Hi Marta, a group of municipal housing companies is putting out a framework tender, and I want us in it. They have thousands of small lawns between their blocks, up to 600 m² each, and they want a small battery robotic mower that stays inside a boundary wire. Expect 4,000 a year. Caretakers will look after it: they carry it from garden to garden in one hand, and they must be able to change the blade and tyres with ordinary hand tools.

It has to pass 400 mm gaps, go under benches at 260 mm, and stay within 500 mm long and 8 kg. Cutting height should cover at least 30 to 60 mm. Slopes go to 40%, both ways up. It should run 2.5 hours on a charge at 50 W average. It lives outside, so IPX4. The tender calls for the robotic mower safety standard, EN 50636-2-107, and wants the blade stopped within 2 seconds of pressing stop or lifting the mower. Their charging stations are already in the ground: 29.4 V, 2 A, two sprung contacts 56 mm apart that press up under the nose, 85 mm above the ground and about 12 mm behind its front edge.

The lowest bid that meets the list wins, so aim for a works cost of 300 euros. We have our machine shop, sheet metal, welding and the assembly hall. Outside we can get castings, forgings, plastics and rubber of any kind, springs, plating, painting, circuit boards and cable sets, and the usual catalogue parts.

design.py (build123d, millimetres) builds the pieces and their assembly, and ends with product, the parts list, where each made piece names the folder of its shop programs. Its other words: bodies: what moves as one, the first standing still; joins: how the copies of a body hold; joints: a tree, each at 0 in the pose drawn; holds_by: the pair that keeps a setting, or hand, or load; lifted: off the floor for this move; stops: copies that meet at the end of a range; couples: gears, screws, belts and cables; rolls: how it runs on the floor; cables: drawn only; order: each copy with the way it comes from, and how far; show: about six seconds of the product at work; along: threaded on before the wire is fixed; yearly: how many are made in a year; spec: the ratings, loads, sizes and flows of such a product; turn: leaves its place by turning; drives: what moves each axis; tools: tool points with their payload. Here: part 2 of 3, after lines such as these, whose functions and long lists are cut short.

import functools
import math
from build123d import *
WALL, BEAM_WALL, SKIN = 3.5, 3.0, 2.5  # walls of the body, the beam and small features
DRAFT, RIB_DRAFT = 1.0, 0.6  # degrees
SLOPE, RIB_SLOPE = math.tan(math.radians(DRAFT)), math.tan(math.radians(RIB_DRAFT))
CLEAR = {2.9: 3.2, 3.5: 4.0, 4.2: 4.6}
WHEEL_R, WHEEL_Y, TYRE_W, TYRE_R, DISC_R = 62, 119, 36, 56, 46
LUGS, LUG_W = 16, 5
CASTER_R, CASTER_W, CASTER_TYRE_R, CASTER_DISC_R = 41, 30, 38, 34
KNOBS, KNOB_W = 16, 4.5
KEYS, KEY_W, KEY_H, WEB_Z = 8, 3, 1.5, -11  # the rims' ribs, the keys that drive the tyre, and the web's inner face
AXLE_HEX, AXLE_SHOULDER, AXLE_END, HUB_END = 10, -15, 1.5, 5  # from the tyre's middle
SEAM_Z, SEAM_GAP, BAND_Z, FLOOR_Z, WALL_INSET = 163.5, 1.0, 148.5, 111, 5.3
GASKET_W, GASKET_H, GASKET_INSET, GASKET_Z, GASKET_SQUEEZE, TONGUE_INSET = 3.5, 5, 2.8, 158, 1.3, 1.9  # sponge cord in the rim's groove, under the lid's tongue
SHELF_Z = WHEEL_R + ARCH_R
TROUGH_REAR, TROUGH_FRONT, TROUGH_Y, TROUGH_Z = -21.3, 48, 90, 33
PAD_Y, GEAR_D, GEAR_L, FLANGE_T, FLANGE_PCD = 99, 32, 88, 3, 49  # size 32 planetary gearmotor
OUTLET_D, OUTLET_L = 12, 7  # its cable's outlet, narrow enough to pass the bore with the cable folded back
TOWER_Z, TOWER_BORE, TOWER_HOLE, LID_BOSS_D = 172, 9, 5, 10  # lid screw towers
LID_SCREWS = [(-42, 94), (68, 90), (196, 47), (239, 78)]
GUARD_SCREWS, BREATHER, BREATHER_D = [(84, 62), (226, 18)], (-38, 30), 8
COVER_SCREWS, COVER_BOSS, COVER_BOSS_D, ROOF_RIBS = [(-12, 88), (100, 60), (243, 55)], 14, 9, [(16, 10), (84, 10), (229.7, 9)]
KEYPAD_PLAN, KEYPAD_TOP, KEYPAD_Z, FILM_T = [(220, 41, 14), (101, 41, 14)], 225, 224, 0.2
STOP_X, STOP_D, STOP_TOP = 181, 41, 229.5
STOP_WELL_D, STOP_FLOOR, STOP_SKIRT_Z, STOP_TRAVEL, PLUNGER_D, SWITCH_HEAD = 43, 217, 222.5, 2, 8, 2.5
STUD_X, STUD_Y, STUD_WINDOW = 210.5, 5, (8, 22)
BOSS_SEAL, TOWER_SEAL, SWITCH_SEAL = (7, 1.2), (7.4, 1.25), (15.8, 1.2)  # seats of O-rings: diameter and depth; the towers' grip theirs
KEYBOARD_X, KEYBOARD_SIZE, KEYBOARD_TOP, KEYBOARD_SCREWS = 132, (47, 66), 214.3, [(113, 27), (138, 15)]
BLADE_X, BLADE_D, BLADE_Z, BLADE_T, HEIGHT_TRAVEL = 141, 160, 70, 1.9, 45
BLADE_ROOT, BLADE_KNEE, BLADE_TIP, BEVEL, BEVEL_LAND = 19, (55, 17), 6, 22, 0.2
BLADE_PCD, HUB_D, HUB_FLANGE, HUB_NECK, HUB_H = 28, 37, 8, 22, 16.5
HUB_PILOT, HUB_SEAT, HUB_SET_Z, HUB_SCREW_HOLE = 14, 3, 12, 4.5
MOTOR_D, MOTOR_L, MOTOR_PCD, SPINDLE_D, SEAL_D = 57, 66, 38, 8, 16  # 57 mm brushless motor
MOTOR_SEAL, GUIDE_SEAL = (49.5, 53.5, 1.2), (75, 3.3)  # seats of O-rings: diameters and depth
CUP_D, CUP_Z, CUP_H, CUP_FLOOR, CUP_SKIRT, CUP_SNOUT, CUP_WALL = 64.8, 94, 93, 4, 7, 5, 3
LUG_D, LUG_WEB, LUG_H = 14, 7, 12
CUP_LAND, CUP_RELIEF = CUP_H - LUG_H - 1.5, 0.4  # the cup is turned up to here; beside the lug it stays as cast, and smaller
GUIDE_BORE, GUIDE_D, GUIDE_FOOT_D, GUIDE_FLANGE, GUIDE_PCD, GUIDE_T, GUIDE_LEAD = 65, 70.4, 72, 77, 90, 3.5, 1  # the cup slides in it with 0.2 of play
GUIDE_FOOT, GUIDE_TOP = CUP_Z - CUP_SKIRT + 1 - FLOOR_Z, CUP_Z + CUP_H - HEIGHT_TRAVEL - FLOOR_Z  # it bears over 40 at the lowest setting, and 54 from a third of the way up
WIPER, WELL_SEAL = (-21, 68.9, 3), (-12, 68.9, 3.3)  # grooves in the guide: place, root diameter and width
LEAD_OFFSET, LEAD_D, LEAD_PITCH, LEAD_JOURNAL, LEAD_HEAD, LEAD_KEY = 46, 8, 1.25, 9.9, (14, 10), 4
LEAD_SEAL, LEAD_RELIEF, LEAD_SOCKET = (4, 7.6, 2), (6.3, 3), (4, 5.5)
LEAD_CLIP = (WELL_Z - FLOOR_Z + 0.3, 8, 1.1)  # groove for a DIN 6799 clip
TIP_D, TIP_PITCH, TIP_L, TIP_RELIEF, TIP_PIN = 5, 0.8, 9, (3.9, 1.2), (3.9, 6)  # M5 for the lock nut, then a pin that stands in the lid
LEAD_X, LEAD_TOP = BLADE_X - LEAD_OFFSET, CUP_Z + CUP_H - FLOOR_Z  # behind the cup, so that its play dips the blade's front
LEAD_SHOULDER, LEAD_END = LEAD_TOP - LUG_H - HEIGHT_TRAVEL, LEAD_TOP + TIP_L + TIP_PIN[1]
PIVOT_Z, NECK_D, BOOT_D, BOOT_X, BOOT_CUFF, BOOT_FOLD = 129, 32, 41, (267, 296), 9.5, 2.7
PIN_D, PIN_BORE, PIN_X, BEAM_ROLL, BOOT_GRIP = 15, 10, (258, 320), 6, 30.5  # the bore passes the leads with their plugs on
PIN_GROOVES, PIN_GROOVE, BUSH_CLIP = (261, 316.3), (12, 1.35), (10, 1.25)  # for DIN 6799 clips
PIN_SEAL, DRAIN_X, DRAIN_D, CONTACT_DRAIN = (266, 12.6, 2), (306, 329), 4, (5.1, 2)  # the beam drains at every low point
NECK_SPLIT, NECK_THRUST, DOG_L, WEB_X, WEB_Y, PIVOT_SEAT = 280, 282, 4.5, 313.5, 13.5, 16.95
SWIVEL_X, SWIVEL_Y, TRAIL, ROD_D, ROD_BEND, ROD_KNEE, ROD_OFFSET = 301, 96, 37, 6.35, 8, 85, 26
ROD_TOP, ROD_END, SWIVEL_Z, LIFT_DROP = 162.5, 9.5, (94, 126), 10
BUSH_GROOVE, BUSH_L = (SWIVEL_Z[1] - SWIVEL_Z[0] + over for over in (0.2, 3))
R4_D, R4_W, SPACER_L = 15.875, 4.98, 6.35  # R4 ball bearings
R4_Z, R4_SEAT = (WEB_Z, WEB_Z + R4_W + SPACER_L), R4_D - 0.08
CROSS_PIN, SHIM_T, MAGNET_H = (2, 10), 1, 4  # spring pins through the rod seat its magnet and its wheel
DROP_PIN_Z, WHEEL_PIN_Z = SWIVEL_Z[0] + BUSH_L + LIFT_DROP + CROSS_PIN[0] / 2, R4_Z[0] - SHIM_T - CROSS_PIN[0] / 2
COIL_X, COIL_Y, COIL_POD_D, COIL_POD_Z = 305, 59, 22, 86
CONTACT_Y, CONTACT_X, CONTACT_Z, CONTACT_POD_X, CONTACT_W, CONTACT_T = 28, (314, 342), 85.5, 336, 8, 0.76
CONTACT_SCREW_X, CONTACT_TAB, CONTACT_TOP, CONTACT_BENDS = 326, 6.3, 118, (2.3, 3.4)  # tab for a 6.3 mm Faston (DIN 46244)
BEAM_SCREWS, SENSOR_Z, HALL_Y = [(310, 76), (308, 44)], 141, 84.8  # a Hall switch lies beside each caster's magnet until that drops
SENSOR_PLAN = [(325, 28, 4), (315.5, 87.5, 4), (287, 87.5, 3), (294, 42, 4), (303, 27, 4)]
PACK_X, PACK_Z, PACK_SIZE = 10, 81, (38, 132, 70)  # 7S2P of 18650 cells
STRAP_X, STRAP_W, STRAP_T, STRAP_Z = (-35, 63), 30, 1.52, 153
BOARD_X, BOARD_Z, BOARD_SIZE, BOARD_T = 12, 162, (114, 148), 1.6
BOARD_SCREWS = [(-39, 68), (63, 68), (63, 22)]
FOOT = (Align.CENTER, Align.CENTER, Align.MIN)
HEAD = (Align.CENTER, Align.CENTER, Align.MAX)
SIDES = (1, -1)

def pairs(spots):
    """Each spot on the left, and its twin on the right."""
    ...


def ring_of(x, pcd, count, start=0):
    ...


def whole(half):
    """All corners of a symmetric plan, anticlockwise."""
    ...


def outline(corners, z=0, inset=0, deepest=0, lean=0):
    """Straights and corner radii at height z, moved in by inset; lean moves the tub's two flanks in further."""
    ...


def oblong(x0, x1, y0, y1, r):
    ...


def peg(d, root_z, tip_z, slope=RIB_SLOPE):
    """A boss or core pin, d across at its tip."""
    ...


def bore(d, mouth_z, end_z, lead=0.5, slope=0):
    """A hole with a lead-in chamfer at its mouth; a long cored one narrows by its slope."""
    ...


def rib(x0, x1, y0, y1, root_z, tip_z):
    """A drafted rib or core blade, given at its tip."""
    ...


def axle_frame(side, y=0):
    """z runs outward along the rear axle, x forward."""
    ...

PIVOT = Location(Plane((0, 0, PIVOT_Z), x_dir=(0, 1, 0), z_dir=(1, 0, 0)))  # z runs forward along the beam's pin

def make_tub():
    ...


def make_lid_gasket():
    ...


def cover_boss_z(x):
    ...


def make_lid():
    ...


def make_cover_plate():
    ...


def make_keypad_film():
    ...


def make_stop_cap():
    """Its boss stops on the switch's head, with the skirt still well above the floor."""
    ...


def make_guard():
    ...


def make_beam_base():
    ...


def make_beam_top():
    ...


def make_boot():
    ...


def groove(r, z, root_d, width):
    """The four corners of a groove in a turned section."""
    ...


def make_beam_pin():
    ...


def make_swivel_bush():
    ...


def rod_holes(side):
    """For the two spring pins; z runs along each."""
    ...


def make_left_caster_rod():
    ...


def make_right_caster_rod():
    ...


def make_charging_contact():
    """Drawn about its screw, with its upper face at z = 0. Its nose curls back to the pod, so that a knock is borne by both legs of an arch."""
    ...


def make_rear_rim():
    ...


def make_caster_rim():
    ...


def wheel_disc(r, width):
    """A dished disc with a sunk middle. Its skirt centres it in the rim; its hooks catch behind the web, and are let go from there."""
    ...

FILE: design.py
def make_rear_disc():
    return wheel_disc(DISC_R, TYRE_W)


def make_caster_disc():
    return wheel_disc(CASTER_DISC_R, CASTER_W)


def make_rear_tyre():
    half, seat, recess = TYRE_W / 2, DISC_R - 2.4, DISC_R + 1.2
    with BuildPart() as lug:
        with BuildSketch(Plane.XZ) as section:
            with Locations((TYRE_R + 1, 0)):
                Rectangle(2 * (WHEEL_R - TYRE_R - 1), TYRE_W - 1.5)
            fillet(section.vertices().group_by(Axis.X)[-1], 2)
        extrude(amount=LUG_W / 2, both=True)
    with BuildPart() as tyre:
        with BuildSketch(Plane.XZ) as section:
            Polygon((seat, SKIN - half), (recess, SKIN - half), (recess, -half), (TYRE_R, -half), (TYRE_R, half), (recess, half), (recess, half - 3.5), (seat, half - 3.5), align=None)
            fillet(section.vertices().group_by(Axis.X)[-1], 7)
        revolve(axis=Axis.Z)
        with PolarLocations(0, LUGS):
            add(lug.part)
        with PolarLocations(TYRE_R, LUGS, 180 / LUGS):
            Box(3, LUG_W, 10)
        with PolarLocations(seat, KEYS):
            Box(2 * KEY_H + 0.4, KEY_W + 0.3, TYRE_W, mode=Mode.SUBTRACT)
    return tyre.part


def make_caster_tyre():
    half, seat, recess = CASTER_W / 2, CASTER_DISC_R - 2.4, CASTER_DISC_R + 0.3
    with BuildPart() as knob:
        with BuildSketch(Plane.XZ):
            Polygon((recess + 1, 0), (CASTER_R, 0), (CASTER_R, 6), (CASTER_R - 1.2, 11.5), (recess + 1, 12.5), align=None)
        extrude(amount=KNOB_W / 2, both=True)
    with BuildPart() as tyre:
        with BuildSketch(Plane.XZ) as section:
            with BuildLine():
                Polyline((recess + 2.4, half), (recess, half), (recess, half - 3.5), (seat, half - 3.5), (seat, SKIN - half), (recess, SKIN - half), (recess, -half), (recess + 2.4, -half))
                ThreePointArc((recess + 2.4, -half), (CASTER_TYRE_R, 0), (recess + 2.4, half))
            make_face()
            fillet(section.vertices().filter_by_position(Axis.X, recess + 2, CASTER_R), 2)
        revolve(axis=Axis.Z)
        with PolarLocations(0, KNOBS):
            add(knob.part)
        with PolarLocations(0, KNOBS, 180 / KNOBS):
            add(knob.part, rotation=(180, 0, 0))
    return tyre.part


# ---------------------------------------------------------------- cutter
def make_motor_cup():
    """It carries the motor's heat from its floor down into the blade's draught. The skirt keeps grass from winding round the shaft."""
    r, band, boss, inner = CUP_D / 2, CUP_D / 2 - CUP_RELIEF, SEAL_D / 2 + CUP_WALL, MOTOR_D / 2 + 0.3
    with BuildPart() as cup:
        with BuildSketch(Plane.XZ) as section:
            under = [(boss + 0.3, 0), (r - CUP_WALL - 0.4, 0)]
            Polygon((0, -CUP_SNOUT), (boss, -CUP_SNOUT), *under, (r - CUP_WALL, -CUP_SKIRT), (r - 0.8, -CUP_SKIRT), (r, 2 - CUP_SKIRT), (r, CUP_LAND - 1), (band, CUP_LAND), (band, CUP_H),
                    (inner + (CUP_H - CUP_FLOOR) * SLOPE, CUP_H), (inner, CUP_FLOOR), (0, CUP_FLOOR), align=None)
            fillet([section.vertices().sort_by_distance(corner)[0] for corner in (*under, (inner, CUP_FLOOR))], 1)
        revolve(axis=Axis.Z)
        with BuildSketch(Plane.XY.offset(CUP_H)) as lug:
            Circle(band)
            with Locations((-LEAD_OFFSET, 0)):
                Circle(LUG_D / 2)
                Rectangle(LEAD_OFFSET, LUG_WEB, align=(Align.MIN, Align.CENTER))
            fillet(lug.vertices().filter_by_position(Axis.X, 1 - LEAD_OFFSET, 0), 1.5)
            Circle(band - 1, mode=Mode.SUBTRACT)
            with Locations((-LEAD_OFFSET, 0)):
                Circle(LEAD_D / 2, mode=Mode.SUBTRACT)  # M8
        extrude(amount=-LUG_H)
        add(bore(SEAL_D, -CUP_SNOUT, CUP_FLOOR + 1), mode=Mode.SUBTRACT)
        with BuildSketch(Plane.XY.offset(CUP_FLOOR)):
            Circle(MOTOR_SEAL[1] / 2)
            Circle(MOTOR_SEAL[0] / 2, mode=Mode.SUBTRACT)
        extrude(amount=-MOTOR_SEAL[2], mode=Mode.SUBTRACT)
        with Locations(*ring_of(0, MOTOR_PCD, 4, 45)):
            add(bore(4.7, 0, CUP_FLOOR + 1, 0.3, 2 * SLOPE), mode=Mode.SUBTRACT)
    return cup.part


def guide_notch():
    return rib(-LEAD_OFFSET, 0, -LUG_WEB / 2 - 2, LUG_WEB / 2 + 2, GUIDE_TOP + 1, GUIDE_TOP - LUG_H - 0.5)


def make_cup_guide():
    """Drawn from the tub's floor: a long sleeve with a wiper and a seal in it, and a notch for the cup's lug."""
    with BuildPart() as guide:
        with BuildSketch():
            Circle(GUIDE_FLANGE / 2)
            with PolarLocations(GUIDE_PCD / 2 - 3, 3):
                SlotOverall(17, 11)
        extrude(amount=-GUIDE_T, taper=DRAFT)
        add([peg(GUIDE_FOOT_D, -1, GUIDE_FOOT), peg(GUIDE_D, 0, GUIDE_TOP)])
        add(bore(GUIDE_BORE, GUIDE_TOP, GUIDE_FOOT - 1, GUIDE_LEAD), mode=Mode.SUBTRACT)
        add([peg(root, z, z + width, 0) for z, root, width in (WIPER, WELL_SEAL)], mode=Mode.SUBTRACT)
        add(guide_notch(), mode=Mode.SUBTRACT)
        with PolarLocations(GUIDE_PCD / 2, 3):
            Hole(CLEAR[4.2] / 2)
    return guide.part


def make_height_screw():
    """The cup's lug runs between the journal's shoulder and a lock nut on the tip, so that a stop loads the screw alone."""
    (head_d, head_h), r, end, pin = LEAD_HEAD, LEAD_JOURNAL / 2, LEAD_TOP + TIP_L, TIP_PIN[0] / 2
    with BuildPart() as screw:
        with BuildSketch(Plane.XZ):
            Polygon((0, -head_h), (head_d / 2 - 0.5, -head_h), (head_d / 2, 0.5 - head_h), (head_d / 2, 0), (r, 0), *groove(r, *LEAD_SEAL), *groove(r, *LEAD_CLIP),
                    (r, LEAD_SHOULDER - 0.3), (r - 0.3, LEAD_SHOULDER), *groove(LEAD_D / 2, LEAD_SHOULDER, *LEAD_RELIEF)[1:], (LEAD_D / 2, LEAD_TOP - 0.5), (LEAD_D / 2 - 0.5, LEAD_TOP),
                    *groove(TIP_D / 2, LEAD_TOP, *TIP_RELIEF)[1:], (TIP_D / 2, end - 0.5), (pin, end), (pin, LEAD_END - 0.4), (pin - 0.4, LEAD_END), (0, LEAD_END), align=None)
        revolve(axis=Axis.Z)
        with BuildSketch(Plane.XY.offset(-head_h)):
            RegularPolygon(LEAD_KEY / 2 + 0.03, 6, major_radius=False)
        extrude(amount=LEAD_SOCKET[0], mode=Mode.SUBTRACT)
        add(peg(LEAD_KEY, -head_h, LEAD_SOCKET[1] - head_h, 0), mode=Mode.SUBTRACT)
    return screw.part


def make_blade_hub():
    r, neck, pilot = HUB_D / 2, HUB_NECK / 2, HUB_PILOT / 2
    with BuildPart() as hub:
        with BuildSketch(Plane.XZ):
            Polygon((0, -BLADE_T), (pilot - 0.4, -BLADE_T), (pilot, 0.4 - BLADE_T), (pilot, 0), (r, 0), (r, HUB_FLANGE - 0.5), (r - 0.5, HUB_FLANGE), (neck, HUB_FLANGE), (neck, HUB_H - 0.5), (neck - 0.5, HUB_H), (0, HUB_H), align=None)
        revolve(axis=Axis.Z)
        add(bore(SPINDLE_D, HUB_H, HUB_SEAT), mode=Mode.SUBTRACT)
        Hole(HUB_SCREW_HOLE / 2)
        with PolarLocations(BLADE_PCD / 2, 4, 45):
            Hole(2)  # M4
        with BuildSketch(Plane.YZ):
            with Locations((0, HUB_SET_Z)):
                Circle(2)  # M4
        extrude(amount=neck, mode=Mode.SUBTRACT)
    return hub.part


def blade_arm():
    tip = math.sqrt((BLADE_D / 2) ** 2 - BLADE_TIP**2)
    return [(BLADE_KNEE[0], -BLADE_KNEE[1]), (tip, -BLADE_TIP), (tip, BLADE_TIP), BLADE_KNEE, (BLADE_ROOT, BLADE_ROOT)]


def cutting_edges():
    """Both edges of each point, drawn on past their ends, with the steel on their left."""
    arm, edges = [Vector(p) for p in blade_arm()], []
    for k in range(4):
        for a, b, before, after in ((arm[0], arm[1], 15, 3), (arm[2], arm[3], 3, 15)):
            way = (b - a).normalized()
            edges.append([p.rotate(Axis.Z, 90 * k) for p in (a - way * before, b + way * after)])
    return edges


def make_blade():
    reach = BLADE_T / math.tan(math.radians(BEVEL))
    with BuildPart() as blade:
        with BuildSketch() as star:
            Polygon(*[Vector(p).rotate(Axis.Z, 90 * k) for k in range(4) for p in blade_arm()], align=None)
            fillet(star.vertices().sort_by_distance((0, 0))[:4], 6)
            Circle(HUB_PILOT / 2 + 0.1, mode=Mode.SUBTRACT)
            with PolarLocations(BLADE_PCD / 2, 4, 45):
                Circle(2.25, mode=Mode.SUBTRACT)
        extrude(amount=BLADE_T)
        for a, b in cutting_edges():
            way = (b - a).normalized()
            with BuildSketch(Plane(a, x_dir=(-way.Y, way.X, 0), z_dir=way)):
                Polygon((0, BEVEL_LAND), (reach, BEVEL_LAND + BLADE_T), (-1, BEVEL_LAND + BLADE_T), (-1, BEVEL_LAND), align=None)
            extrude(amount=(b - a).length, dir=way, mode=Mode.SUBTRACT)
    return blade.part


# ---------------------------------------------------------------- battery strap and boards
def make_battery_strap():
    with BuildPart() as strap:
        with BuildSketch():
            with Locations((sum(STRAP_X) / 2, 0)):
                RectangleRounded(STRAP_X[1] - STRAP_X[0] + 14, STRAP_W, 6)
            with Locations(*[(x, 0) for x in STRAP_X]):
                Circle(CLEAR[3.5] / 2, mode=Mode.SUBTRACT)
        extrude(amount=STRAP_T)
    return strap.part


def make_battery_pad():
    with BuildPart() as pad:
        with BuildSketch():
            RectangleRounded(PACK_SIZE[0] - 2, STRAP_W - 2, 3)
        extrude(amount=3)
    return pad.part


MAIN_PLAN = oblong(BOARD_X - BOARD_SIZE[0] / 2, BOARD_X + BOARD_SIZE[0] / 2, -BOARD_SIZE[1] / 2, BOARD_SIZE[1] / 2, 3)
KEYBOARD_PLAN = oblong(KEYBOARD_X - KEYBOARD_SIZE[0] / 2, KEYBOARD_X + KEYBOARD_SIZE[0] / 2, -KEYBOARD_SIZE[1] / 2, KEYBOARD_SIZE[1] / 2, 5)


def bare_board(corners, screws, hole):
    with BuildPart() as board:
        with BuildSketch():
            add(Face(outline(corners)))
            with Locations(*pairs(screws)):
                Circle(hole / 2, mode=Mode.SUBTRACT)
        extrude(amount=BOARD_T)
    return board.part


def make_main_board():
    with BuildPart() as board:
        add(bare_board(MAIN_PLAN, BOARD_SCREWS, CLEAR[3.5]))
        for spot, pins in ((BATTERY_PLUG, 3), (CHARGE_PLUG, 2)):
            with Locations(spot[:2]), GridLocations(VH_PITCH, 0, pins, 1):
                Hole(0.85)  # pins of the JST VH headers
    return board.part


def make_keypad_board():
    return bare_board(KEYBOARD_PLAN, KEYBOARD_SCREWS, CLEAR[2.9])


def make_sensor_board():
    return bare_board(whole(SENSOR_PLAN), BEAM_SCREWS, CLEAR[3.5])


# ---------------------------------------------------------------- bought pieces
def turned(*section):
    """A round piece from its half section: radius and height."""
    with BuildPart() as piece:
        with BuildSketch(Plane.XZ):
            Polygon(*section, align=None)
        revolve(axis=Axis.Z)
    return piece.part


def ring(bore_d, d, z0, z1):
    return turned((bore_d / 2, z0), (d / 2, z0), (d / 2, z1), (bore_d / 2, z1))


def tapping_screw(d, length):
    head, high = 0.95 * d, 0.83 * d
    return turned((0, -length), (0.1 * d, -length), (d / 2, 0.8 * d - length), (d / 2, 0), (head, 0), (head, 0.58 * high), (0.65 * head, high), (0, high))


def button_screw(d, length):
    head, high = 0.95 * d, 0.55 * d
    return turned((0, -length), (0.39 * d, -length), (d / 2, 0.12 * d - length), (d / 2, 0), (head, 0), (head, 0.15 * high), (0.9 * head, 0.4 * high), (0.4 * head, high), (0, high))


def nut(d, across, high):
    with BuildPart() as piece:
        with BuildSketch():
            RegularPolygon(across / 2, 6, major_radius=False)
            Circle(d / 2, mode=Mode.SUBTRACT)
        extrude(amount=high)
    return piece.part


def make_lock_nut():
    with BuildPart() as piece:
        add([nut(TIP_D, 8, 4.7), ring(TIP_D, 7.5, 4.7, 6.2)])
    return piece.part


def e_clip(groove, d, thick):
    with BuildPart() as clip:
        with BuildSketch():
            Circle(d / 2)
            Circle(groove / 2, mode=Mode.SUBTRACT)
            Rectangle(d, 0.85 * groove, align=(Align.MIN, Align.CENTER), mode=Mode.SUBTRACT)
        extrude(amount=thick)
    return clip.part


def o_ring(bore_d, cord):
    with BuildPart() as seal:
        Torus((bore_d + cord) / 2, cord / 2)
    return seal.part


def plug(length, width, high):
    """A board header with its keyed plug and latch."""
    with BuildPart() as piece:
        Box(length, width, 0.65 * high, align=FOOT)
        Box(length - 1.6, width - 1.2, high, align=FOOT)
        with Locations((0, width / 2, 0.4 * high)):
            Box(3, 1.6, 0.5 * high, align=FOOT)
    return piece.part


def make_gearmotor():
    r = GEAR_D / 2
    with BuildPart() as case:
        add(turned((0, -GEAR_L - OUTLET_L), (OUTLET_D / 2, -GEAR_L - OUTLET_L), (OUTLET_D / 2, -GEAR_L), (r - 1, -GEAR_L), (r, 1 - GEAR_L), (r, -44), (r - 0.6, -44), (r - 0.6, -41), (r, -41), (r, 0), (8, 0), (8, FLANGE_T + 1), (0, FLANGE_T + 1)))
        with BuildSketch():
            Circle(r + 4)
            with PolarLocations(FLANGE_PCD / 2 - 4, 3):
                SlotOverall(19, 11)
            with PolarLocations(FLANGE_PCD / 2, 3):
                Circle(CLEAR[4.2] / 2, mode=Mode.SUBTRACT)
        extrude(amount=FLANGE_T)
        add([peg(12.1, FLANGE_T + 1, -14, 0), peg(24.2, -13.95, -20.05, 0)], mode=Mode.SUBTRACT)
    return case.part


AXLE_TIP = WHEEL_Y + AXLE_END - PAD_Y


def make_gearmotor_output():
    with BuildPart() as shaft:
        add(turned((0, -20), (12, -20), (12, -14), (6, -14), (6, FLANGE_T + 1.7), (0, FLANGE_T + 1.7)))
        with BuildSketch():
            RegularPolygon(AXLE_HEX / 2, 6, major_radius=False)
        extrude(amount=AXLE_TIP)
        add(peg(5, AXLE_TIP, AXLE_TIP - 11, 0), mode=Mode.SUBTRACT)  # M5
    return shaft.part


MOTOR_Z, HUB_Z = CUP_Z + CUP_FLOOR, BLADE_Z + BLADE_T
SPINDLE_TIP, SPINDLE_FLAT = HUB_Z + HUB_SEAT - MOTOR_Z, SPINDLE_D / 2 - 0.5


def make_blade_motor():
    r, inner = MOTOR_D / 2, SPINDLE_D / 2 + 0.05
    with BuildPart() as case:
        add(turned((inner, -2), (SEAL_D / 2 - 0.1, -2), (SEAL_D / 2 - 0.1, 0), (r - 1, 0), (r, 1), (r, 10), (r - 0.5, 10), (r - 0.5, MOTOR_L - 14), (r, MOTOR_L - 14), (r, MOTOR_L - 2), (r - 2, MOTOR_L), (0, MOTOR_L),
                   (0, MOTOR_L - 6), (inner, MOTOR_L - 6), (inner, MOTOR_L - 14), (14.5, MOTOR_L - 14), (14.5, 10), (inner, 10)))
        with Locations(*ring_of(0, MOTOR_PCD, 4, 45)):
            add(peg(4, 0, 8, 0), mode=Mode.SUBTRACT)  # M4
    return case.part


def make_blade_rotor():
    r = SPINDLE_D / 2
    with BuildPart() as rotor:
        add(turned((2, SPINDLE_TIP), (r - 0.4, SPINDLE_TIP), (r, SPINDLE_TIP + 0.4), (r, 10.05), (14, 10.05), (14, MOTOR_L - 14.05), (r, MOTOR_L - 14.05), (r, MOTOR_L - 7), (0, MOTOR_L - 7), (0, SPINDLE_TIP + 10), (2, SPINDLE_TIP + 10)))
        with Locations((SPINDLE_FLAT + 1, 0, SPINDLE_TIP)):
            Box(2, SPINDLE_D, 13, align=FOOT, mode=Mode.SUBTRACT)
    return rotor.part


def make_stop_switch():
    r = PLUNGER_D / 2 + 0.05
    with BuildPart() as switch:
        add(turned((0, -14), (5.5, -14), (5.5, -10), (6, -10), (6, 0), (8.5, 0), (8.5, SWITCH_HEAD - 0.5), (8, SWITCH_HEAD), (r, SWITCH_HEAD), (r, -3), (5, -3), (5, -4 - STOP_TRAVEL), (0, -4 - STOP_TRAVEL)))
        with Locations((0, 2.5, -14), (0, -2.5, -14)):
            Box(2.8, 0.5, 4, align=HEAD)
    return switch.part


def make_stop_plunger():
    r, top = PLUNGER_D / 2, STOP_TOP - 2.6 - STOP_FLOOR
    return turned((0, -4), (4.9, -4), (4.9, -3), (r, -3), (r, top - 0.4), (r - 0.4, top), (0, top))


TERMINAL_REACH, TERMINAL_L = 7, 7


def make_ring_terminal():
    with BuildPart() as terminal:
        with BuildSketch():
            Circle(3.2)
            Rectangle(TERMINAL_REACH, 3, align=(Align.MIN, Align.CENTER))
            Circle(1.6, mode=Mode.SUBTRACT)
        extrude(amount=-0.8)
        with Locations((TERMINAL_REACH, 0, -0.4)):
            Cylinder(1.6, TERMINAL_L, align=HEAD)
    return terminal.part


def make_faston():
    with BuildPart() as receptacle:
        Box(2.8, CONTACT_TAB + 1.3, 8.5, align=FOOT)
        add(peg(2.6, 8, 14, 0))
        Box(CONTACT_T - 0.04, CONTACT_TAB, 7.5, align=FOOT, mode=Mode.SUBTRACT)
    return receptacle.part


def make_battery():
    with BuildPart() as pack:
        Box(*PACK_SIZE, align=FOOT)
        fillet(pack.edges().filter_by(Axis.Z), 6)
    return pack.part


def make_grommet():
    stem = PIN_BORE / 2 + 0.45
    with BuildPart() as grommet:
        add(turned((0, -2), (PIN_D / 2 - 0.5, -2), (PIN_D / 2 - 0.5, 0), (stem, 0), (stem, 6), (stem - 0.9, 7), (0, 7)))
        for d, across, up in PIN_LEADS:
            with Locations((across, up)):
                Hole(d / 2)
    return grommet.part


def seat(x, y, z, up=(0, 0, 1)):
    """A place whose z points along up."""
    return Location(Plane((x, y, z), z_dir=up))


DOWN = (0, 0, -1)
# Headers: x, y and turn on the board
MOTOR_PLUGS, BATTERY_PLUG, STOP_PLUGS = [(58, 44, 90), (58, -44, 90), (58, 0, 90)], (10, 65, 0), [(36, 67, 0), (48, 67, 0)]
BEAM_PLUG, CHARGE_PLUG, KEYPAD_PLUG = (35, -67, 0), (51, -67, 0), (8, -67, 0)
NECK_PLUG, COIL_PLUGS, RIBBON_PLUG = (310, 14, 0), [(COIL_X, COIL_Y, 90), (COIL_X, -COIL_Y, 90)], (114, 0, 90)
MOTOR_PLUG_H, VH_H, VH_PITCH, XH_H, GH_SIZE = 17.6, 16.5, 3.96, 9.8, (10.8, 7.2, 4.4)
PIN_LEADS = [(3.8, 0, 1.8), (1.8, 1.9, -2), (1.8, -1.9, -2)]  # the sensor cable and the two charging wires: diameter, and place in the pin's bore
SENSOR_TOP = SENSOR_Z + BOARD_T
BOARD_TOP, KEYBOARD_Z = BOARD_Z + BOARD_T, KEYBOARD_TOP - BOARD_T

if __name__ == "__main__":
    axles = [axle_frame(side, WHEEL_Y) for side in SIDES]
    pads = [axle_frame(side, PAD_Y) for side in SIDES]
    swivels = [Pos(SWIVEL_X, side * SWIVEL_Y) for side in SIDES]
    casters = [Pos(SWIVEL_X - TRAIL, 0, CASTER_R - WHEEL_R) * axle_frame(side, SWIVEL_Y) for side in SIDES]
    spindle, lead_screw, flip = Pos(BLADE_X, 0), Pos(LEAD_X, 0, FLOOR_Z), Rot(X=180)
    magnet_z, hooked = DROP_PIN_Z + CROSS_PIN[0] / 2, Rot(Z=180 / KEYS)
    on_board = lambda z, x, y, turn: Pos(x, y, z) * Rot(Z=turn)
    on_main = functools.partial(on_board, BOARD_TOP)

    gearmotor, output, rear_rim, rear_tyre, rear_disc = make_gearmotor(), make_gearmotor_output(), make_rear_rim(), make_rear_tyre(), make_rear_disc()
    caster_rim, caster_tyre, caster_disc, swivel_bush, contact = make_caster_rim(), make_caster_tyre(), make_caster_disc(), make_swivel_bush(), make_charging_contact()
    chassis_screw, shell_screw, board_screw, small_screw = tapping_screw(4.2, 13), tapping_screw(3.5, 13), tapping_screw(3.5, 9.5), tapping_screw(2.9, 9.5)
    axle_screw, motor_screw, blade_screw = button_screw(5, 12), button_screw(4, 10), button_screw(4, 8)
    stud, tower_seal = turned((0, -8), (1.15, -8), (1.5, -7.6), (1.5, 0), (2.75, 0), (2.75, 2.7), (2.5, 3), (0, 3)), o_ring(4.5, 1.5)
    push_on = turned((ROD_D / 2 - 0.02, 0), (4.4, 0), (6, 0.6), (6, 1), (ROD_D / 2 - 0.02, 1))
    pivot_bush = turned((PIN_D / 2 + 0.04, -1), (PIN_D / 2 + 4, -1), (PIN_D / 2 + 4, 0), (PIN_D / 2 + 1, 0), (PIN_D / 2 + 1, 4.6), (PIN_D / 2 + 0.7, 5), (PIN_D / 2 + 0.04, 5))
    inner_ring, outer_ring, magnet = ring(ROD_D + 0.02, 9.5, 0, R4_W), ring(9.6, R4_D, 0, R4_W), ring(ROD_D + 0.1, 12, 0, MAGNET_H)
    spacer, shim, boss_seal = ring(ROD_D + 0.15, 9.5, 0, SPACER_L), ring(ROD_D + 0.15, 9.5, -SHIM_T, 0), o_ring(3.5, 1.5)
    cross_pin, pin_clip, bush_clip = ring(1.2, CROSS_PIN[0] + 0.04, -CROSS_PIN[1] / 2, CROSS_PIN[1] / 2), e_clip(12, 23, 1.3), e_clip(10, 20, 1.2)
    coil = turned((0, 0), (7, 0), (7, 2.5), (6.3, 2.5), (6.3, 15.5), (7, 15.5), (7, 18), (0, 18))
    motor_plug, plug_2, plug_10 = plug(15.7, 7.4, MOTOR_PLUG_H), plug(7.4, 5.8, XH_H), plug(27.4, 5.8, XH_H)
    flange_seal, washer, stud_nut, terminal, faston = o_ring(GEAR_D, 1.5), ring(5.3, 10, 0, 1), nut(3, 5.5, 2.4), make_ring_terminal(), make_faston()

    assembly = Compound(children=[
        Location() * make_tub(),  # Tub-1
        Location() * make_guard(),  # Guard-1
        Location() * make_lid(),  # Lid-1
        Location() * make_cover_plate(),  # Cover plate-1
        Pos(Z=GASKET_Z) * make_lid_gasket(),  # Lid gasket-1
        Pos(Z=KEYPAD_Z) * make_keypad_film(),  # Keypad film-1
        Pos(Z=KEYBOARD_Z) * make_keypad_board(),  # Keypad board-1
        Pos(STOP_X, 0, STOP_TOP) * make_stop_cap(),  # Stop cap-1
        Pos(STOP_X, 0, STOP_FLOOR) * make_stop_switch(),  # Stop switch-1
        Pos(STOP_X, 0, STOP_FLOOR) * make_stop_plunger(),  # Stop plunger-1
        Pos(STOP_X, 0, STOP_FLOOR - SWITCH_SEAL[1] / 2) * o_ring(12, 1.5),  # Switch seal-1
        *[Pos(x, y, cover_boss_z(x) - BOSS_SEAL[1] / 2) * boss_seal for x, y in pairs(COVER_SCREWS)],  # Boss seal
        Pos(STOP_X, 0, STOP_FLOOR - WALL - 6) * nut(12, 18, 6),  # Switch nut-1
        *[Pos(x, y, KEYPAD_Z) * stud for x, y in pairs([(STUD_X, STUD_Y)])],  # Rain stud
        *[Pos(STUD_X, side * STUD_Y, KEYPAD_Z - WALL) * Rot(Z=90 * side) * terminal for side in SIDES],  # Ring terminal
        *[Pos(x, y, KEYPAD_Z - WALL - 3.2) * stud_nut for x, y in pairs([(STUD_X, STUD_Y)])],  # Stud nut
        *[seat(x, y, KEYBOARD_Z, DOWN) * small_screw for x, y in pairs(KEYBOARD_SCREWS)],  # Keypad screw
        *[seat(x, y, cover_boss_z(x) - WALL, DOWN) * shell_screw for x, y in pairs(COVER_SCREWS)],  # Cover screw
        *[Pos(x, y, TOWER_Z - TOWER_SEAL[1] / 2) * tower_seal for x, y in pairs(LID_SCREWS)],  # Tower seal
        *[seat(x, y, TOWER_Z - WALL, DOWN) * chassis_screw for x, y in pairs(LID_SCREWS)],  # Lid screw
        *[seat(x, y, FLOOR_Z - WALL, DOWN) * chassis_screw for x, y in pairs(GUARD_SCREWS)],  # Guard screw
        Pos(*BREATHER, SHELF_Z + 0.3) * turned((0, -2), (5.5, -2), (6, -1.5), (6, 0), (4.15, 0), (4.15, 3.7), (4.7, 3.7), (4.7, 4.2), (3.5, 6.5), (0, 6.5)),  # Breather-1
        *[pad * gearmotor for pad in pads],  # Gearmotor
        *[pad * output for pad in pads],  # Gearmotor output
        *[pad * Pos(Z=-1.05) * flange_seal for pad in pads],  # Flange seal
        *[pad * Pos(x, y, FLANGE_T) * chassis_screw for pad in pads for x, y in ring_of(0, FLANGE_PCD, 3)],  # Flange screw
        *[axle * rear_rim for axle in axles],  # Rear rim
        *[axle * rear_tyre for axle in axles],  # Rear tyre
        *[axle * hooked * rear_disc for axle in axles],  # Rear disc
        *[axle * Pos(Z=HUB_END) * washer for axle in axles],  # Axle washer
        *[axle * Pos(Z=HUB_END + 1) * axle_screw for axle in axles],  # Axle screw
        spindle * Pos(Z=CUP_Z) * make_motor_cup(),  # Motor cup-1

        spindle * Pos(Z=FLOOR_Z) * make_cup_guide(),  # Cup guide-1
        spindle * Pos(Z=FLOOR_Z + WELL_SEAL[0] + WELL_SEAL[2] / 2) * o_ring(64, 2.5),  # Well seal-1
        spindle * Pos(Z=FLOOR_Z + WIPER[0]) * ring(CUP_D - 0.6, WIPER[1], 0, WIPER[2]),  # Wiper-1
        spindle * Pos(Z=FLOOR_Z + 1.25) * o_ring(70, 2.5),  # Guide seal-1
        *[seat(x, y, FLOOR_Z - GUIDE_T, DOWN) * chassis_screw for x, y in ring_of(BLADE_X, GUIDE_PCD, 3)],  # Guide screw
        spindle * Pos(Z=MOTOR_Z) * make_blade_motor(),  # Blade motor-1
        spindle * Pos(Z=MOTOR_Z) * make_blade_rotor(),  # Blade rotor-1
        spindle * Pos(Z=MOTOR_Z - MOTOR_SEAL[2] / 2) * o_ring(50, 1.5),  # Motor seal-1
        spindle * Pos(Z=CUP_Z) * ring(SPINDLE_D - 0.4, SEAL_D + 0.3, -CUP_SNOUT, 0),  # Shaft seal-1
        *[seat(x, y, CUP_Z, DOWN) * motor_screw for x, y in ring_of(BLADE_X, MOTOR_PCD, 4, 45)],  # Motor screw
        spindle * Pos(Z=HUB_Z) * make_blade_hub(),  # Blade hub-1
        spindle * Pos(Z=BLADE_Z) * make_blade(),  # Blade-1
        seat(BLADE_X, 0, BLADE_Z, DOWN) * button_screw(4, 12),  # Hub screw-1
        seat(BLADE_X + SPINDLE_FLAT + 6, 0, HUB_Z + HUB_SET_Z, (1, 0, 0)) * turned((0, -6), (1.55, -6), (2, -5.5), (2, 0), (0, 0)),  # Set screw-1
        *[seat(x, y, BLADE_Z, DOWN) * blade_screw for x, y in ring_of(BLADE_X, BLADE_PCD, 4, 45)],  # Blade screw
        lead_screw * make_height_screw(),  # Height screw-1
        lead_screw * Pos(Z=LEAD_SEAL[0] + LEAD_SEAL[2] / 2) * o_ring(7.5, 1.5),  # Screw seal-1
        lead_screw * Pos(Z=LEAD_CLIP[0]) * e_clip(8, 16, 1),  # Thrust clip-1
        lead_screw * Pos(Z=LEAD_TOP) * washer,  # Stop washer-1
        lead_screw * Pos(Z=LEAD_TOP + 1) * make_lock_nut(),  # Lock nut-1
        Pos(PACK_X, 0, PACK_Z) * make_battery(),  # Battery-1
        Pos(PACK_X, 0, PACK_Z + PACK_SIZE[2]) * make_battery_pad(),  # Battery pad-1
        Pos(Z=STRAP_Z) * make_battery_strap(),  # Battery strap-1
        *[Pos(x, 0, STRAP_Z + STRAP_T) * board_screw for x in STRAP_X],  # Strap screw
        Pos(Z=BOARD_Z) * make_main_board(),  # Main board-1
        *[Pos(x, y, BOARD_TOP) * board_screw for x, y in pairs(BOARD_SCREWS)],  # Board screw
        *[on_main(*spot) * motor_plug for spot in MOTOR_PLUGS],  # Motor plug
        on_main(*BATTERY_PLUG) * plug(11.8, 8.5, VH_H),  # Battery plug-1
        on_main(*CHARGE_PLUG) * plug(7.9, 8.5, VH_H),  # Charge plug-1
        *[on_main(*spot) * plug_2 for spot in STOP_PLUGS],  # Small plug
        *[on_board(SENSOR_TOP, *spot) * plug_2 for spot in COIL_PLUGS],  # Small plug
        on_main(*BEAM_PLUG) * plug(17.4, 5.8, XH_H),  # Beam plug-1
        on_board(SENSOR_TOP, *NECK_PLUG) * plug(*GH_SIZE),  # Sensor plug-1
        on_main(*KEYPAD_PLUG) * plug_10,  # Keypad plug-1
        on_board(KEYBOARD_Z, *RIBBON_PLUG) * flip * plug_10,  # Keypad plug-2
        PIVOT * Pos(Z=PIN_X[0]) * make_beam_pin(),  # Beam pin-1
        *[PIVOT * Pos(Z=x) * Rot(Z=-90) * pin_clip for x in PIN_GROOVES],  # Pin clip
        PIVOT * Pos(Z=PIN_SEAL[0] + PIN_SEAL[2] / 2) * o_ring(12.5, 1.5),  # Pin seal-1
        PIVOT * Pos(Z=PIN_X[0]) * make_grommet(),  # Grommet-1
        PIVOT * Pos(Z=BOOT_X[0]) * make_boot(),  # Boot-1
        PIVOT * Pos(Z=NECK_THRUST + 1.2) * pivot_bush,  # Pivot bush-1
        PIVOT * Pos(Z=WEB_X + 1.65) * flip * pivot_bush,  # Pivot bush-2
        Location() * make_beam_base(),  # Beam base-1
        Location() * make_beam_top(),  # Beam top-1
        Pos(Z=SENSOR_Z) * make_sensor_board(),  # Sensor board-1
        *[seat(x, y, SENSOR_Z - SKIN, DOWN) * shell_screw for x, y in pairs(BEAM_SCREWS)],  # Beam screw
        *[Pos(x, y, COIL_POD_Z + BEAM_WALL) * coil for x, y in pairs([(COIL_X, COIL_Y)])],  # Wire coil
        *[Pos(x, y, CONTACT_Z) * contact for x, y in pairs([(CONTACT_SCREW_X, CONTACT_Y)])],  # Charging contact
        *[seat(x, y, CONTACT_Z - CONTACT_T, DOWN) * small_screw for x, y in pairs([(CONTACT_SCREW_X, CONTACT_Y)])],  # Contact screw
        *[Pos(x, y, CONTACT_TOP - 7.5) * faston for x, y in pairs([(CONTACT_X[0] + CONTACT_T / 2, CONTACT_Y)])],  # Faston
        *[swivel * Pos(Z=SWIVEL_Z[0]) * swivel_bush for swivel in swivels],  # Swivel bush
        *[swivel * Pos(Z=SWIVEL_Z[0] + BUSH_GROOVE) * Rot(Z=45 * side) * bush_clip for swivel, side in zip(swivels, SIDES)],  # Bush clip
        swivels[0] * make_left_caster_rod(),  # Left caster rod-1
        swivels[1] * make_right_caster_rod(),  # Right caster rod-1
        *[swivel * rod_holes(side)[k] * cross_pin for k in (0, 1) for swivel, side in zip(swivels, SIDES)],  # Rod pin
        *[swivel * Pos(Z=magnet_z) * magnet for swivel in swivels],  # Lift magnet
        *[swivel * Pos(Z=magnet_z + MAGNET_H) * push_on for swivel in swivels],  # Push-on clip
        *[caster * Pos(Z=R4_Z[1] + R4_W) * push_on for caster in casters],  # Push-on clip
        *[caster * Pos(Z=R4_Z[0]) * shim for caster in casters],  # Wheel shim
        *[caster * Pos(Z=z) * inner_ring for z in R4_Z for caster in casters],  # Bearing inner ring
        *[caster * Pos(Z=z) * outer_ring for z in R4_Z for caster in casters],  # Bearing outer ring
        *[caster * Pos(Z=R4_Z[0] + R4_W) * spacer for caster in casters],  # Bearing spacer
        *[caster * caster_rim for caster in casters],  # Caster rim
        *[caster * caster_tyre for caster in casters],  # Caster tyre
        *[caster * hooked * caster_disc for caster in casters],  # Caster disc
    ])


# ---------------------------------------------------------------- the product
def made(folder, material, finish, **more):
    return {"folder": folder, "material": material, "finish": finish, **more}


def bought(name, material, finish, grams, **more):
    return {"bought": name, "material": material, "finish": finish, "grams": grams, **more}


def thread(d, pitch, start, end, male=False):
    return {"male": male, "d": d, "pitch": pitch, "from": list(start), "to": list(end)}


def copies(name, *numbers):
    return [f"{name}-{n}" for n in numbers or (1,)]


def first(name, count):
    return copies(name, *range(1, count + 1))


def put(names, way=None, travel=25):
    return {"put": names, "from": list(way), "travel": travel} if way else {"put": names}


def lead(d, colour, *stations):
    """A cable through its stations, each a point and the way it runs there; a name among them changes the body."""
    body, through = "chassis", []
    for station in stations:
        if isinstance(station, str):
            body = station
        else:
            through.append([body, *map(list, station)])
    return {"d": d, "finish": f"{colour} plastic", "through": through}


UP, AHEAD, BACK, LEFT, RIGHT = (0, 0, 1), (1, 0, 0), (-1, 0, 0), (0, 1, 0), (0, -1, 0)
HANDS = [("left", 1, 1), ("right", 2, -1)]
GREEN, BLACK, GREY, RUBBER = "#0b5240 plastic", "#232325 plastic", "#9b9da1 plastic", "black rubber"
GEARMOTOR = "brushless gear motor 24 V 20 W, 32 mm, 72:1 in three stages, Hall sensors, ball bearings and lip seal"
SPINDLE = "brushless motor 57 mm 24 V 60 W 4000 rpm, Hall sensors, sealed ball bearings"
SWITCH = "push switch M12 IP67, normally closed, spring return, 24 V 2 A, plunger guided over 12 mm for a mushroom cap"
BEARING = "ball bearing R4-2RS 6.35 x 15.875 x 4.98, stainless"
GEAR_RATIO, GEAR_YIELD, WHEEL_MOTOR_NM, WHEEL_MOTOR_RPM = 72, 0.73, 0.038, 4600  # 25 m/min
WHEEL_PEAK_NM, BLADE_NM, BLADE_PEAK_NM, BLADE_RPM = 4.2, 0.14, 0.24, 4000
HEIGHT_TURN = 360 * HEIGHT_TRAVEL / LEAD_PITCH
CASTER_X = SWIVEL_X - TRAIL
ROD_NAMES = {1: "Left caster rod-1", 2: "Right caster rod-1"}


# Cable ways
XH_TOP, VH_TOP, MOTOR_PLUG_TOP, XH_PITCH, LOOP_Z = BOARD_TOP + XH_H, BOARD_TOP + VH_H, BOARD_TOP + MOTOR_PLUG_H, 2.5, 184


def battery_lead(d, colour, dx):
    x, y = PACK_X + dx, BATTERY_PLUG[1]
    return lead(d, colour, ((x, PACK_SIZE[1] / 2, 143), LEFT), ((x, y + 20, 160), UP), ((x, y + 20, VH_TOP), UP), ((x, y + 10, VH_TOP + 10), RIGHT), ((x, y, VH_TOP), DOWN))


def wheel_lead(side):
    """Up out of its plug, down past the board's front edge, and between the battery and the trough's wall."""
    x, y, outlet, gap = MOTOR_PLUGS[0][0], side * MOTOR_PLUGS[0][1], side * (PAD_Y - GEAR_L - OUTLET_L / 2), TROUGH_FRONT - 12
    return lead(4, "black", ((x, y, MOTOR_PLUG_TOP), UP), ((x + 13, y, MOTOR_PLUG_TOP + 13), AHEAD), ((x + 26, y, MOTOR_PLUG_TOP), DOWN), ((x + 26, y, 165), DOWN), ((60, side * 40, 145), (-1, 0, -0.15)),
                ((gap, side * 30, 120), (0, -0.4 * side, -1)), ((gap, outlet, WHEEL_R + 14), DOWN), ((gap - 14, outlet, WHEEL_R), BACK), ((OUTLET_D / 2, outlet, WHEEL_R), BACK))


def blade_lead(d, y):
    """A hanging loop beside the cup takes up the height's travel."""
    x, over = MOTOR_PLUGS[2][0], CUP_Z + CUP_H + 7
    return lead(d, "black", ((x, y, MOTOR_PLUG_TOP - 1), UP), ((x + 12, y + 10, MOTOR_PLUG_TOP + 13), (1, 0.8, 0)), ((x + 24, y + 20, MOTOR_PLUG_TOP - 1), DOWN), ((x + 24, y + 20, 170), DOWN), ((96, y + 28, 154), (1, 0.55, 0)), "cutter",
                ((BLADE_X - 31, y + 36, over - 17), UP), ((BLADE_X - 21.5, y + 24, over), (1, -1.25, 0)), ((BLADE_X - 12, y + 12, over - 15), DOWN), ((BLADE_X - 12, y + 12, MOTOR_Z + MOTOR_L), DOWN))


def lid_lead(colour, lane, plug_x, *start):
    """A wire from under the keypad to its plug, with a loop that lets the lid be laid aside."""
    y, r = 42 + 2 * lane, 12 - 2 * lane
    return lead(1.4, colour, *start, ((150, y, 191), BACK), ((112, y, 190), BACK), ((80, y - 11, 188), (-1, -0.1, 0)), ((0, 40 - r, LOOP_Z), BACK), ((-r, 40, LOOP_Z), LEFT), ((0, 40 + r, LOOP_Z), AHEAD),
                ((plug_x - 10, 40 + r, LOOP_Z), AHEAD), ((plug_x, STOP_PLUGS[0][1] - 5, LOOP_Z - 1), (0, 1, -0.4)), ((plug_x, STOP_PLUGS[0][1], XH_TOP), DOWN))


def stop_lead(side):
    lane = (1 - side) // 2
    return lid_lead("red", lane, STOP_PLUGS[0][0] - side * XH_PITCH / 2, ((STOP_X, side * 2.5, STOP_FLOOR - 18), DOWN), ((STOP_X - 3 - 2 * side, 8 + side * 2.5, 192), (-0.3, 1, 0)))


def rain_lead(side):
    tail = (STUD_X, side * (STUD_Y + TERMINAL_REACH), KEYPAD_Z - WALL - 0.4 - TERMINAL_L)
    across = [((STUD_X - 3, -4, 202), (-0.4, 1, -0.4))] if side < 0 else []
    return lid_lead("white", 2.5 + side / 2, STOP_PLUGS[1][0] + side * XH_PITCH / 2, (tail, DOWN), *across, ((190, 28 + 2 * side, 193), (-1, 0.7, -0.1)))


def keypad_lead(side):
    (x, y, _), end, lane = RIBBON_PLUG, KEYPAD_PLUG, 2.5 * side
    return lead(3.3, "grey", ((x, y + lane - 3, KEYBOARD_Z - XH_H), DOWN), ((x - 8, lane - 11, 192), (-1, -1, 0)), ((70, lane - 26, 189), BACK), ((-14, lane - 24, LOOP_Z), BACK),
                ((-28 - lane, -38, LOOP_Z), RIGHT), ((-18 - lane, -54 - lane, LOOP_Z + 1), (1, -0.4, 0)), ((end[0] - 2 * lane - 11, -63 - lane / 2, LOOP_Z + 1), (1, -0.4, 0)), ((end[0] - 2 * lane, end[1], XH_TOP), DOWN))


def coil_lead(side, lane):
    """Up round the board's front edge, to its plug on top."""
    y, x, low, top = side * (COIL_Y + lane), COIL_X + 17.5, COIL_POD_Z + BEAM_WALL + 18, SENSOR_TOP + XH_H
    return lead(1.2, "white", "beam", ((COIL_X, y, low), UP), ((x, y, SENSOR_Z - 4), UP), ((x, y, top - 1), UP), ((x - 6, y, top + 5), BACK), ((COIL_X + 5, y, top + 5), BACK), ((COIL_X, y, top), DOWN))


def through_pin(x, top, rise, lane, across, up):
    """From a plug on the main board, past the cutter and through the beam's pin."""
    y, z = BEAM_PLUG[1], PIVOT_Z + up
    return [((x, y, top), UP), ((x + rise, y + 2 + lane, top + rise), (1, 0.2, 0)), ((110, lane - 51, 160), (1, 0.1, -0.5)), ((160, lane - 46, 142), (1, 0.2, -0.2)), ((200, lane - 22, z + 3), (1, 0.7, -0.1)),
            ((240, across, z), AHEAD), ((PIN_X[1], across, z), AHEAD), "beam"]


def beam_lead():
    """Its small plug passes the pin's bore; it curls up round the board's front edge and into the header's side."""
    (d, across, up), (x, y, _), r = PIN_LEADS[0], NECK_PLUG, 12
    front, z = PIN_X[1] + r, PIVOT_Z + up
    return lead(d, "grey", *through_pin(BEAM_PLUG[0], XH_TOP, 19, 0, across, up), ((front, 0, z + r), UP), ((front, -r, z + 2 * r), RIGHT), ((front - r, -2 * r, z + 2 * r - 1), BACK),
                ((x - 2, -r, z + 20), (0, 1, -0.3)), ((x, y - GH_SIZE[1] / 2, SENSOR_TOP + GH_SIZE[2] / 2 + 0.3), LEFT))


def contact_lead(side):
    """Its Faston passes the pin's bore beside the sensor cable."""
    (d, across, up), x, y, top = PIN_LEADS[1 if side > 0 else 2], CONTACT_X[0] + CONTACT_T / 2, side * CONTACT_Y, CONTACT_TOP + 6.5
    return lead(d, "red" if side > 0 else "black", *through_pin(CHARGE_PLUG[0] - side * VH_PITCH / 2, VH_TOP, 8, 4 * side, across, up),
                ((x + 12, across + 6.5 * side, PIVOT_Z + up), (0, side, 0)), ((x + 12, y - 6 * side, top + 6), (0, side, 0)), ((x + 6, y, top + 6), BACK), ((x, y, top), DOWN))


def drive_steps(n, side):
    out = (0, side, 0)
    return [put(copies("Flange seal", n), out), put(copies("Gearmotor", n) + copies("Gearmotor output", n), out, 120), put(copies("Flange screw", *range(3 * n - 2, 3 * n + 1)), out)]


def wheel_steps(hand, n, side):
    out = (0, side, 0)
    return [{"group": f"{hand} wheel", "steps": [put(copies("Rear rim", n)), put(copies("Rear tyre", n), out, 40)]}, put([f"@{hand} wheel"], out, 40),
            put(copies("Axle washer", n), out), put(copies("Axle screw", n), out), put(copies("Rear disc", n), out, 40)]


def caster_steps(hand, n, side):
    out, inward = (0, side, 0), (0, -side, 0)
    bearing = lambda k: copies("Bearing inner ring", k) + copies("Bearing outer ring", k)
    return [{"group": f"{hand} caster wheel", "steps": [put(copies("Caster rim", n)), put(bearing(n), inward), put(copies("Bearing spacer", n), out), put(bearing(n + 2), out), put(copies("Caster tyre", n), out, 35)]},
            put(copies("Wheel shim", n), out), put([f"@{hand} caster wheel"], out, 35), put(copies("Push-on clip", n + 2), out), put(copies("Caster disc", n), out, 35)]


product = {
    "name": "Robotic lawn mower",
    "yearly": 4000,
    "pieces": {
        "Tub": made("tub", "PA6-GF30", BLACK),
        "Guard": made("guard", "PA6-GF30", BLACK),
        "Lid": made("lid", "ASA", GREEN),
        "Cover plate": made("cover_plate", "ASA", GREEN),
        "Keypad film": made("keypad_film", "PET", "dark grey plastic", flexible=True),  # clear film printed from behind, with windows over the lamps
        "Stop cap": made("stop_cap", "ASA", "#c8302c plastic"),
        "Rear rim": made("rear_rim", "acetal (POM)", BLACK),
        "Rear tyre": made("rear_tyre", "rubber EPDM", RUBBER),
        "Rear disc": made("rear_disc", "ASA", GREY),
        "Caster rim": made("caster_rim", "acetal (POM)", BLACK),
        "Caster tyre": made("caster_tyre", "rubber EPDM", RUBBER),
        "Caster disc": made("caster_disc", "ASA", GREY),
        "Left caster rod": made("left_caster_rod", "stainless steel 304", "stainless steel"),  # both rods, the pin and the height screw are of cold-drawn stock
        "Right caster rod": made("right_caster_rod", "stainless steel 304", "stainless steel"),
        "Swivel bush": made("swivel_bush", "acetal (POM)", BLACK),
        "Beam base": made("beam_base", "PA6-GF30", BLACK),
        "Beam top": made("beam_top", "PA6-GF30", BLACK),
        "Beam pin": made("beam_pin", "stainless steel 303", "stainless steel"),
        "Boot": made("boot", "rubber EPDM", RUBBER),
        "Charging contact": made("charging_contact", "phosphor bronze", "nickel"),
        "Motor cup": made("motor_cup", "aluminium A380", "aluminium", threads=[thread(LEAD_D, LEAD_PITCH, (-LEAD_OFFSET, 0, CUP_H), (-LEAD_OFFSET, 0, CUP_H - LUG_H))]),
        "Cup guide": made("cup_guide", "acetal (POM)", BLACK),
        "Height screw": made("height_screw", "stainless steel 303", "stainless steel", threads=[
            thread(LEAD_D, LEAD_PITCH, (0, 0, LEAD_SHOULDER + LEAD_RELIEF[1]), (0, 0, LEAD_TOP), True), thread(TIP_D, TIP_PITCH, (0, 0, LEAD_TOP + TIP_RELIEF[1]), (0, 0, LEAD_TOP + TIP_L), True)]),
        "Blade hub": made("blade_hub", "aluminium 6061-T6", "aluminium"),
        "Blade": made("blade", "stainless spring steel 301", "stainless steel"),
        "Battery strap": made("battery_strap", "galvanised steel DX51D", "zinc steel"),
        "Battery pad": made("battery_pad", "foam", RUBBER),
        "Main board": made("main_board", "FR4", "green"),
        "Keypad board": made("keypad_board", "FR4", "green"),
        "Sensor board": made("sensor_board", "FR4", "green"),  # varnished after soldering, with the plugs masked
        "Gearmotor": bought(GEARMOTOR, "steel", "steel", 470),
        "Gearmotor output": bought(GEARMOTOR, "steel", "steel", 55, threads=[thread(5, 0.8, (0, 0, AXLE_TIP), (0, 0, AXLE_TIP - 11))]),
        "Blade motor": bought(SPINDLE, "steel", "black paint", 480, threads=[thread(4, 0.7, (x, y, 0), (x, y, 8)) for x, y in ring_of(0, MOTOR_PCD, 4, 45)]),
        "Blade rotor": bought(SPINDLE, "steel", "steel", 160, threads=[thread(4, 0.7, (0, 0, SPINDLE_TIP), (0, 0, SPINDLE_TIP + 10))]),
        "Battery": bought("lithium-ion battery pack 25.9 V 7 Ah, 7S2P 18650 of 3.5 Ah, with protection board and thermistor", "PVC", "blue plastic", 790),
        "Stop switch": bought(SWITCH, "PA6", "black plastic", 5, threads=[thread(12, 0.75, (0, 0, 0), (0, 0, -10), True)]),
        "Stop plunger": bought(SWITCH, "PA6", "black plastic", 1),
        "Bearing inner ring": bought(BEARING, "steel", "steel", 1.5),
        "Bearing outer ring": bought(BEARING, "steel", "steel", 3),
        "Bearing spacer": bought("round spacer 6.5 x 9.5 x 6.35", "aluminium 6061-T6", "aluminium", 0.6),
        "Wheel shim": bought("shim washer 6.5 x 9.5 x 1, stainless", "stainless steel 304", "stainless steel", 0.3),
        "Rod pin": bought("slotted spring pin ISO 8752 2 x 10, stainless", "stainless spring steel 301", "stainless steel", 0.15),
        "Pivot bush": bought("flanged plain bush 15 x 17 x 6", "acetal (POM)", "dark grey plastic", 0.7),
        "Lid gasket": bought("closed-cell EPDM sponge cord 3.5 x 5, 1142 long, joined to a ring", "foam", RUBBER, 8),
        "Wiper": bought("greased felt wiper ring 64 x 69 x 3", "felt", "grey plastic", 0.7),
        "Shaft seal": bought("rotary shaft seal 8 x 16 x 5 NBR", "rubber NBR", RUBBER, 1.5),
        "Push-on clip": bought("push-on retaining clip for 6.35 mm shaft, stainless", "stainless spring steel 301", "stainless steel", 0.4),
        "Lift magnet": bought("ring magnet 12 x 6.45 x 4, neodymium, axial, north pole down", "steel", "nickel", 2.4),
        "Wire coil": bought("potted ferrite pick-up coil 14 x 18, 100 mH, with leads", "ferrite", "black plastic", 11),
        "Breather": bought("snap-in membrane breather for an 8 mm hole, IP67", "TPE", "black plastic", 0.6),
        "Grommet": bought("slit sealing insert for a 10 mm hole, one 3.8 mm and two 1.8 mm cables", "silicone", RUBBER, 0.9),
        "Ring terminal": bought("crimp ring terminal M3, bent 90 degrees", "brass C260", "tin", 0.5),
        "Faston": bought("Faston receptacle 6.3 x 0.8", "brass C260", "tin", 0.9),
        "Motor plug": bought("Micro-Fit 3.0 header and plug, 8 ways, 5 A", "PA6", "black plastic", 3),
        "Battery plug": bought("JST VH header and plug, 3 ways, 10 A", "PA6", "white plastic", 2),
        "Small plug": bought("JST XH header and plug, 2 ways, 3 A", "PA6", "white plastic", 0.5),
        "Charge plug": bought("JST VH header and plug, 2 ways, 10 A", "PA6", "white plastic", 1.4),
        "Beam plug": bought("JST XH header and plug, 6 ways, 3 A", "PA6", "white plastic", 1.2),
        "Sensor plug": bought("JST GH side-entry header and plug, 6 ways, 1 A", "PA6", "white plastic", 0.4),
        "Keypad plug": bought("JST XH header and plug, 10 ways, 3 A", "PA6", "white plastic", 2),
        **{name: {"bought": size, "finish": "stainless steel"} for name, size in {
            "Lid screw": "TAPPING 4.2x13", "Guard screw": "TAPPING 4.2x13", "Flange screw": "TAPPING 4.2x13", "Guide screw": "TAPPING 4.2x13",
            "Cover screw": "TAPPING 3.5x13", "Beam screw": "TAPPING 3.5x13", "Strap screw": "TAPPING 3.5x9.5", "Board screw": "TAPPING 3.5x9.5",
            "Keypad screw": "TAPPING 2.9x9.5", "Contact screw": "TAPPING 2.9x9.5", "Axle washer": "ISO7089 M5", "Stop washer": "ISO7089 M5", "Lock nut": "ISO7040 M5",
            "Rain stud": "ISO4762 M3x8", "Stud nut": "ISO4032 M3", "Switch nut": "ISO4035 M12x0.75",
            "Pin clip": "DIN6799 12", "Bush clip": "DIN6799 10", "Thrust clip": "DIN6799 8"}.items()},
        **{name: {"bought": f"{size} with locking patch", "finish": "stainless steel"} for name, size in {
            "Axle screw": "ISO7380 M5x12", "Motor screw": "ISO7380 M4x10", "Blade screw": "ISO7380 M4x8", "Hub screw": "ISO7380 M4x12", "Set screw": "ISO4026 M4x6"}.items()},
        "Flange seal": {"bought": "ORING 32x1.5"},
        "Switch seal": {"bought": "ORING 12x1.5"},
        "Boss seal": {"bought": "ORING 3.5x1.5"},
        "Tower seal": {"bought": "ORING 4.5x1.5"},
        "Motor seal": {"bought": "ORING 50x1.5"},
        "Pin seal": {"bought": "ORING 12.5x1.5"},
        "Well seal": {"bought": "ORING 64x2.5"},
        "Guide seal": {"bought": "ORING 70x2.5"},
        "Screw seal": {"bought": "ORING 7.5x1.5"},
    },
    "bodies": {
        "chassis": ["Tub-1"],
        **{f"{hand} wheel": [f"{name}-{n}" for name in ("Gearmotor output", "Rear rim", "Rear tyre", "Rear disc", "Axle washer", "Axle screw")] for hand, n, _ in HANDS},
        "height screw": ["Height screw-1", "Screw seal-1", "Thrust clip-1", "Stop washer-1", "Lock nut-1"],
        "cutter": ["Motor cup-1", "Blade motor-1", "Motor seal-1", "Shaft seal-1", *first("Motor screw", 4)],
        "blade": ["Blade rotor-1", "Blade hub-1", "Blade-1", "Hub screw-1", "Set screw-1", *first("Blade screw", 4)],
        "stop button": ["Stop cap-1", "Stop plunger-1"],
        "beam": ["Beam base-1", "Beam top-1", "Sensor board-1", "Sensor plug-1", *copies("Small plug", 3, 4), *first("Beam screw", 4),
                 *(copy for name in ("Swivel bush", "Bush clip", "Pivot bush", "Wire coil", "Charging contact", "Contact screw", "Faston") for copy in first(name, 2))],
        **{f"{hand} caster": [ROD_NAMES[n], f"Lift magnet-{n}", f"Bearing spacer-{n}", f"Wheel shim-{n}", *(copy for name in ("Rod pin", "Push-on clip", "Bearing inner ring") for copy in copies(name, n, n + 2))] for hand, n, _ in HANDS},
        **{f"{hand} caster wheel": [f"Caster rim-{n}", f"Caster tyre-{n}", f"Caster disc-{n}", *copies("Bearing outer ring", n, n + 2)] for hand, n, _ in HANDS},
    },
    "joins": [
        ["Keypad film-1", "Lid-1", "glue"], ["Battery pad-1", "Battery strap-1", "glue"], ["Stop cap-1", "Stop plunger-1", "glue"],
        *[[copy, "Lid-1", "glue"] for copy in first("Rain stud", 2)],  # bedded in sealant, which also locks their nuts; the nuts hold them
        ["Beam pin-1", "Tub-1", "press"],  # a light fit; its clips keep it in, and its O-ring seals it
        ["Breather-1", "Tub-1", "snap"], ["Grommet-1", "Beam pin-1", "press"], ["Shaft seal-1", "Motor cup-1", "press"],
        ["Boot-1", "Tub-1", "press"],  # its rear cuff is stretched on, and the front one runs free on the beam's neck
        # Only each header is soldered; its plug is drawn with it, and pulls off
        *[[copy, "Main board-1", "solder"] for copy in (*first("Motor plug", 3), "Battery plug-1", "Charge plug-1", *first("Small plug", 2), "Beam plug-1", "Keypad plug-1")],
        *[[copy, "Sensor board-1", "solder"] for copy in (*copies("Small plug", 3, 4), "Sensor plug-1")], ["Keypad plug-2", "Keypad board-1", "solder"],
        *[[copy, "Beam base-1", "press"] for copy in first("Pivot bush", 2)],  # a light fit; their flanges lie captive against the tub's boss and the clip
        *[join for _, n, _ in HANDS for join in (
            [f"Rear tyre-{n}", f"Rear rim-{n}", "press"], [f"Caster tyre-{n}", f"Caster rim-{n}", "press"],  # the tyres are stretched on
            [f"Rear disc-{n}", f"Rear rim-{n}", "snap"], [f"Caster disc-{n}", f"Caster rim-{n}", "snap"],
            *([copy, f"Caster rim-{n}", "press"] for copy in copies("Bearing outer ring", n, n + 2)),
            *([copy, ROD_NAMES[n], "clamp"] for copy in copies("Push-on clip", n, n + 2)),  # each is pushed on until what it holds seats on a pin
            *([copy, ROD_NAMES[n], "press"] for copy in copies("Rod pin", n, n + 2)),
            [f"Wire coil-{n}", "Beam base-1", "glue"],
            [f"Faston-{n}", f"Charging contact-{n}", "press"])],  # the receptacle's rolled springs grip the tab
    ],
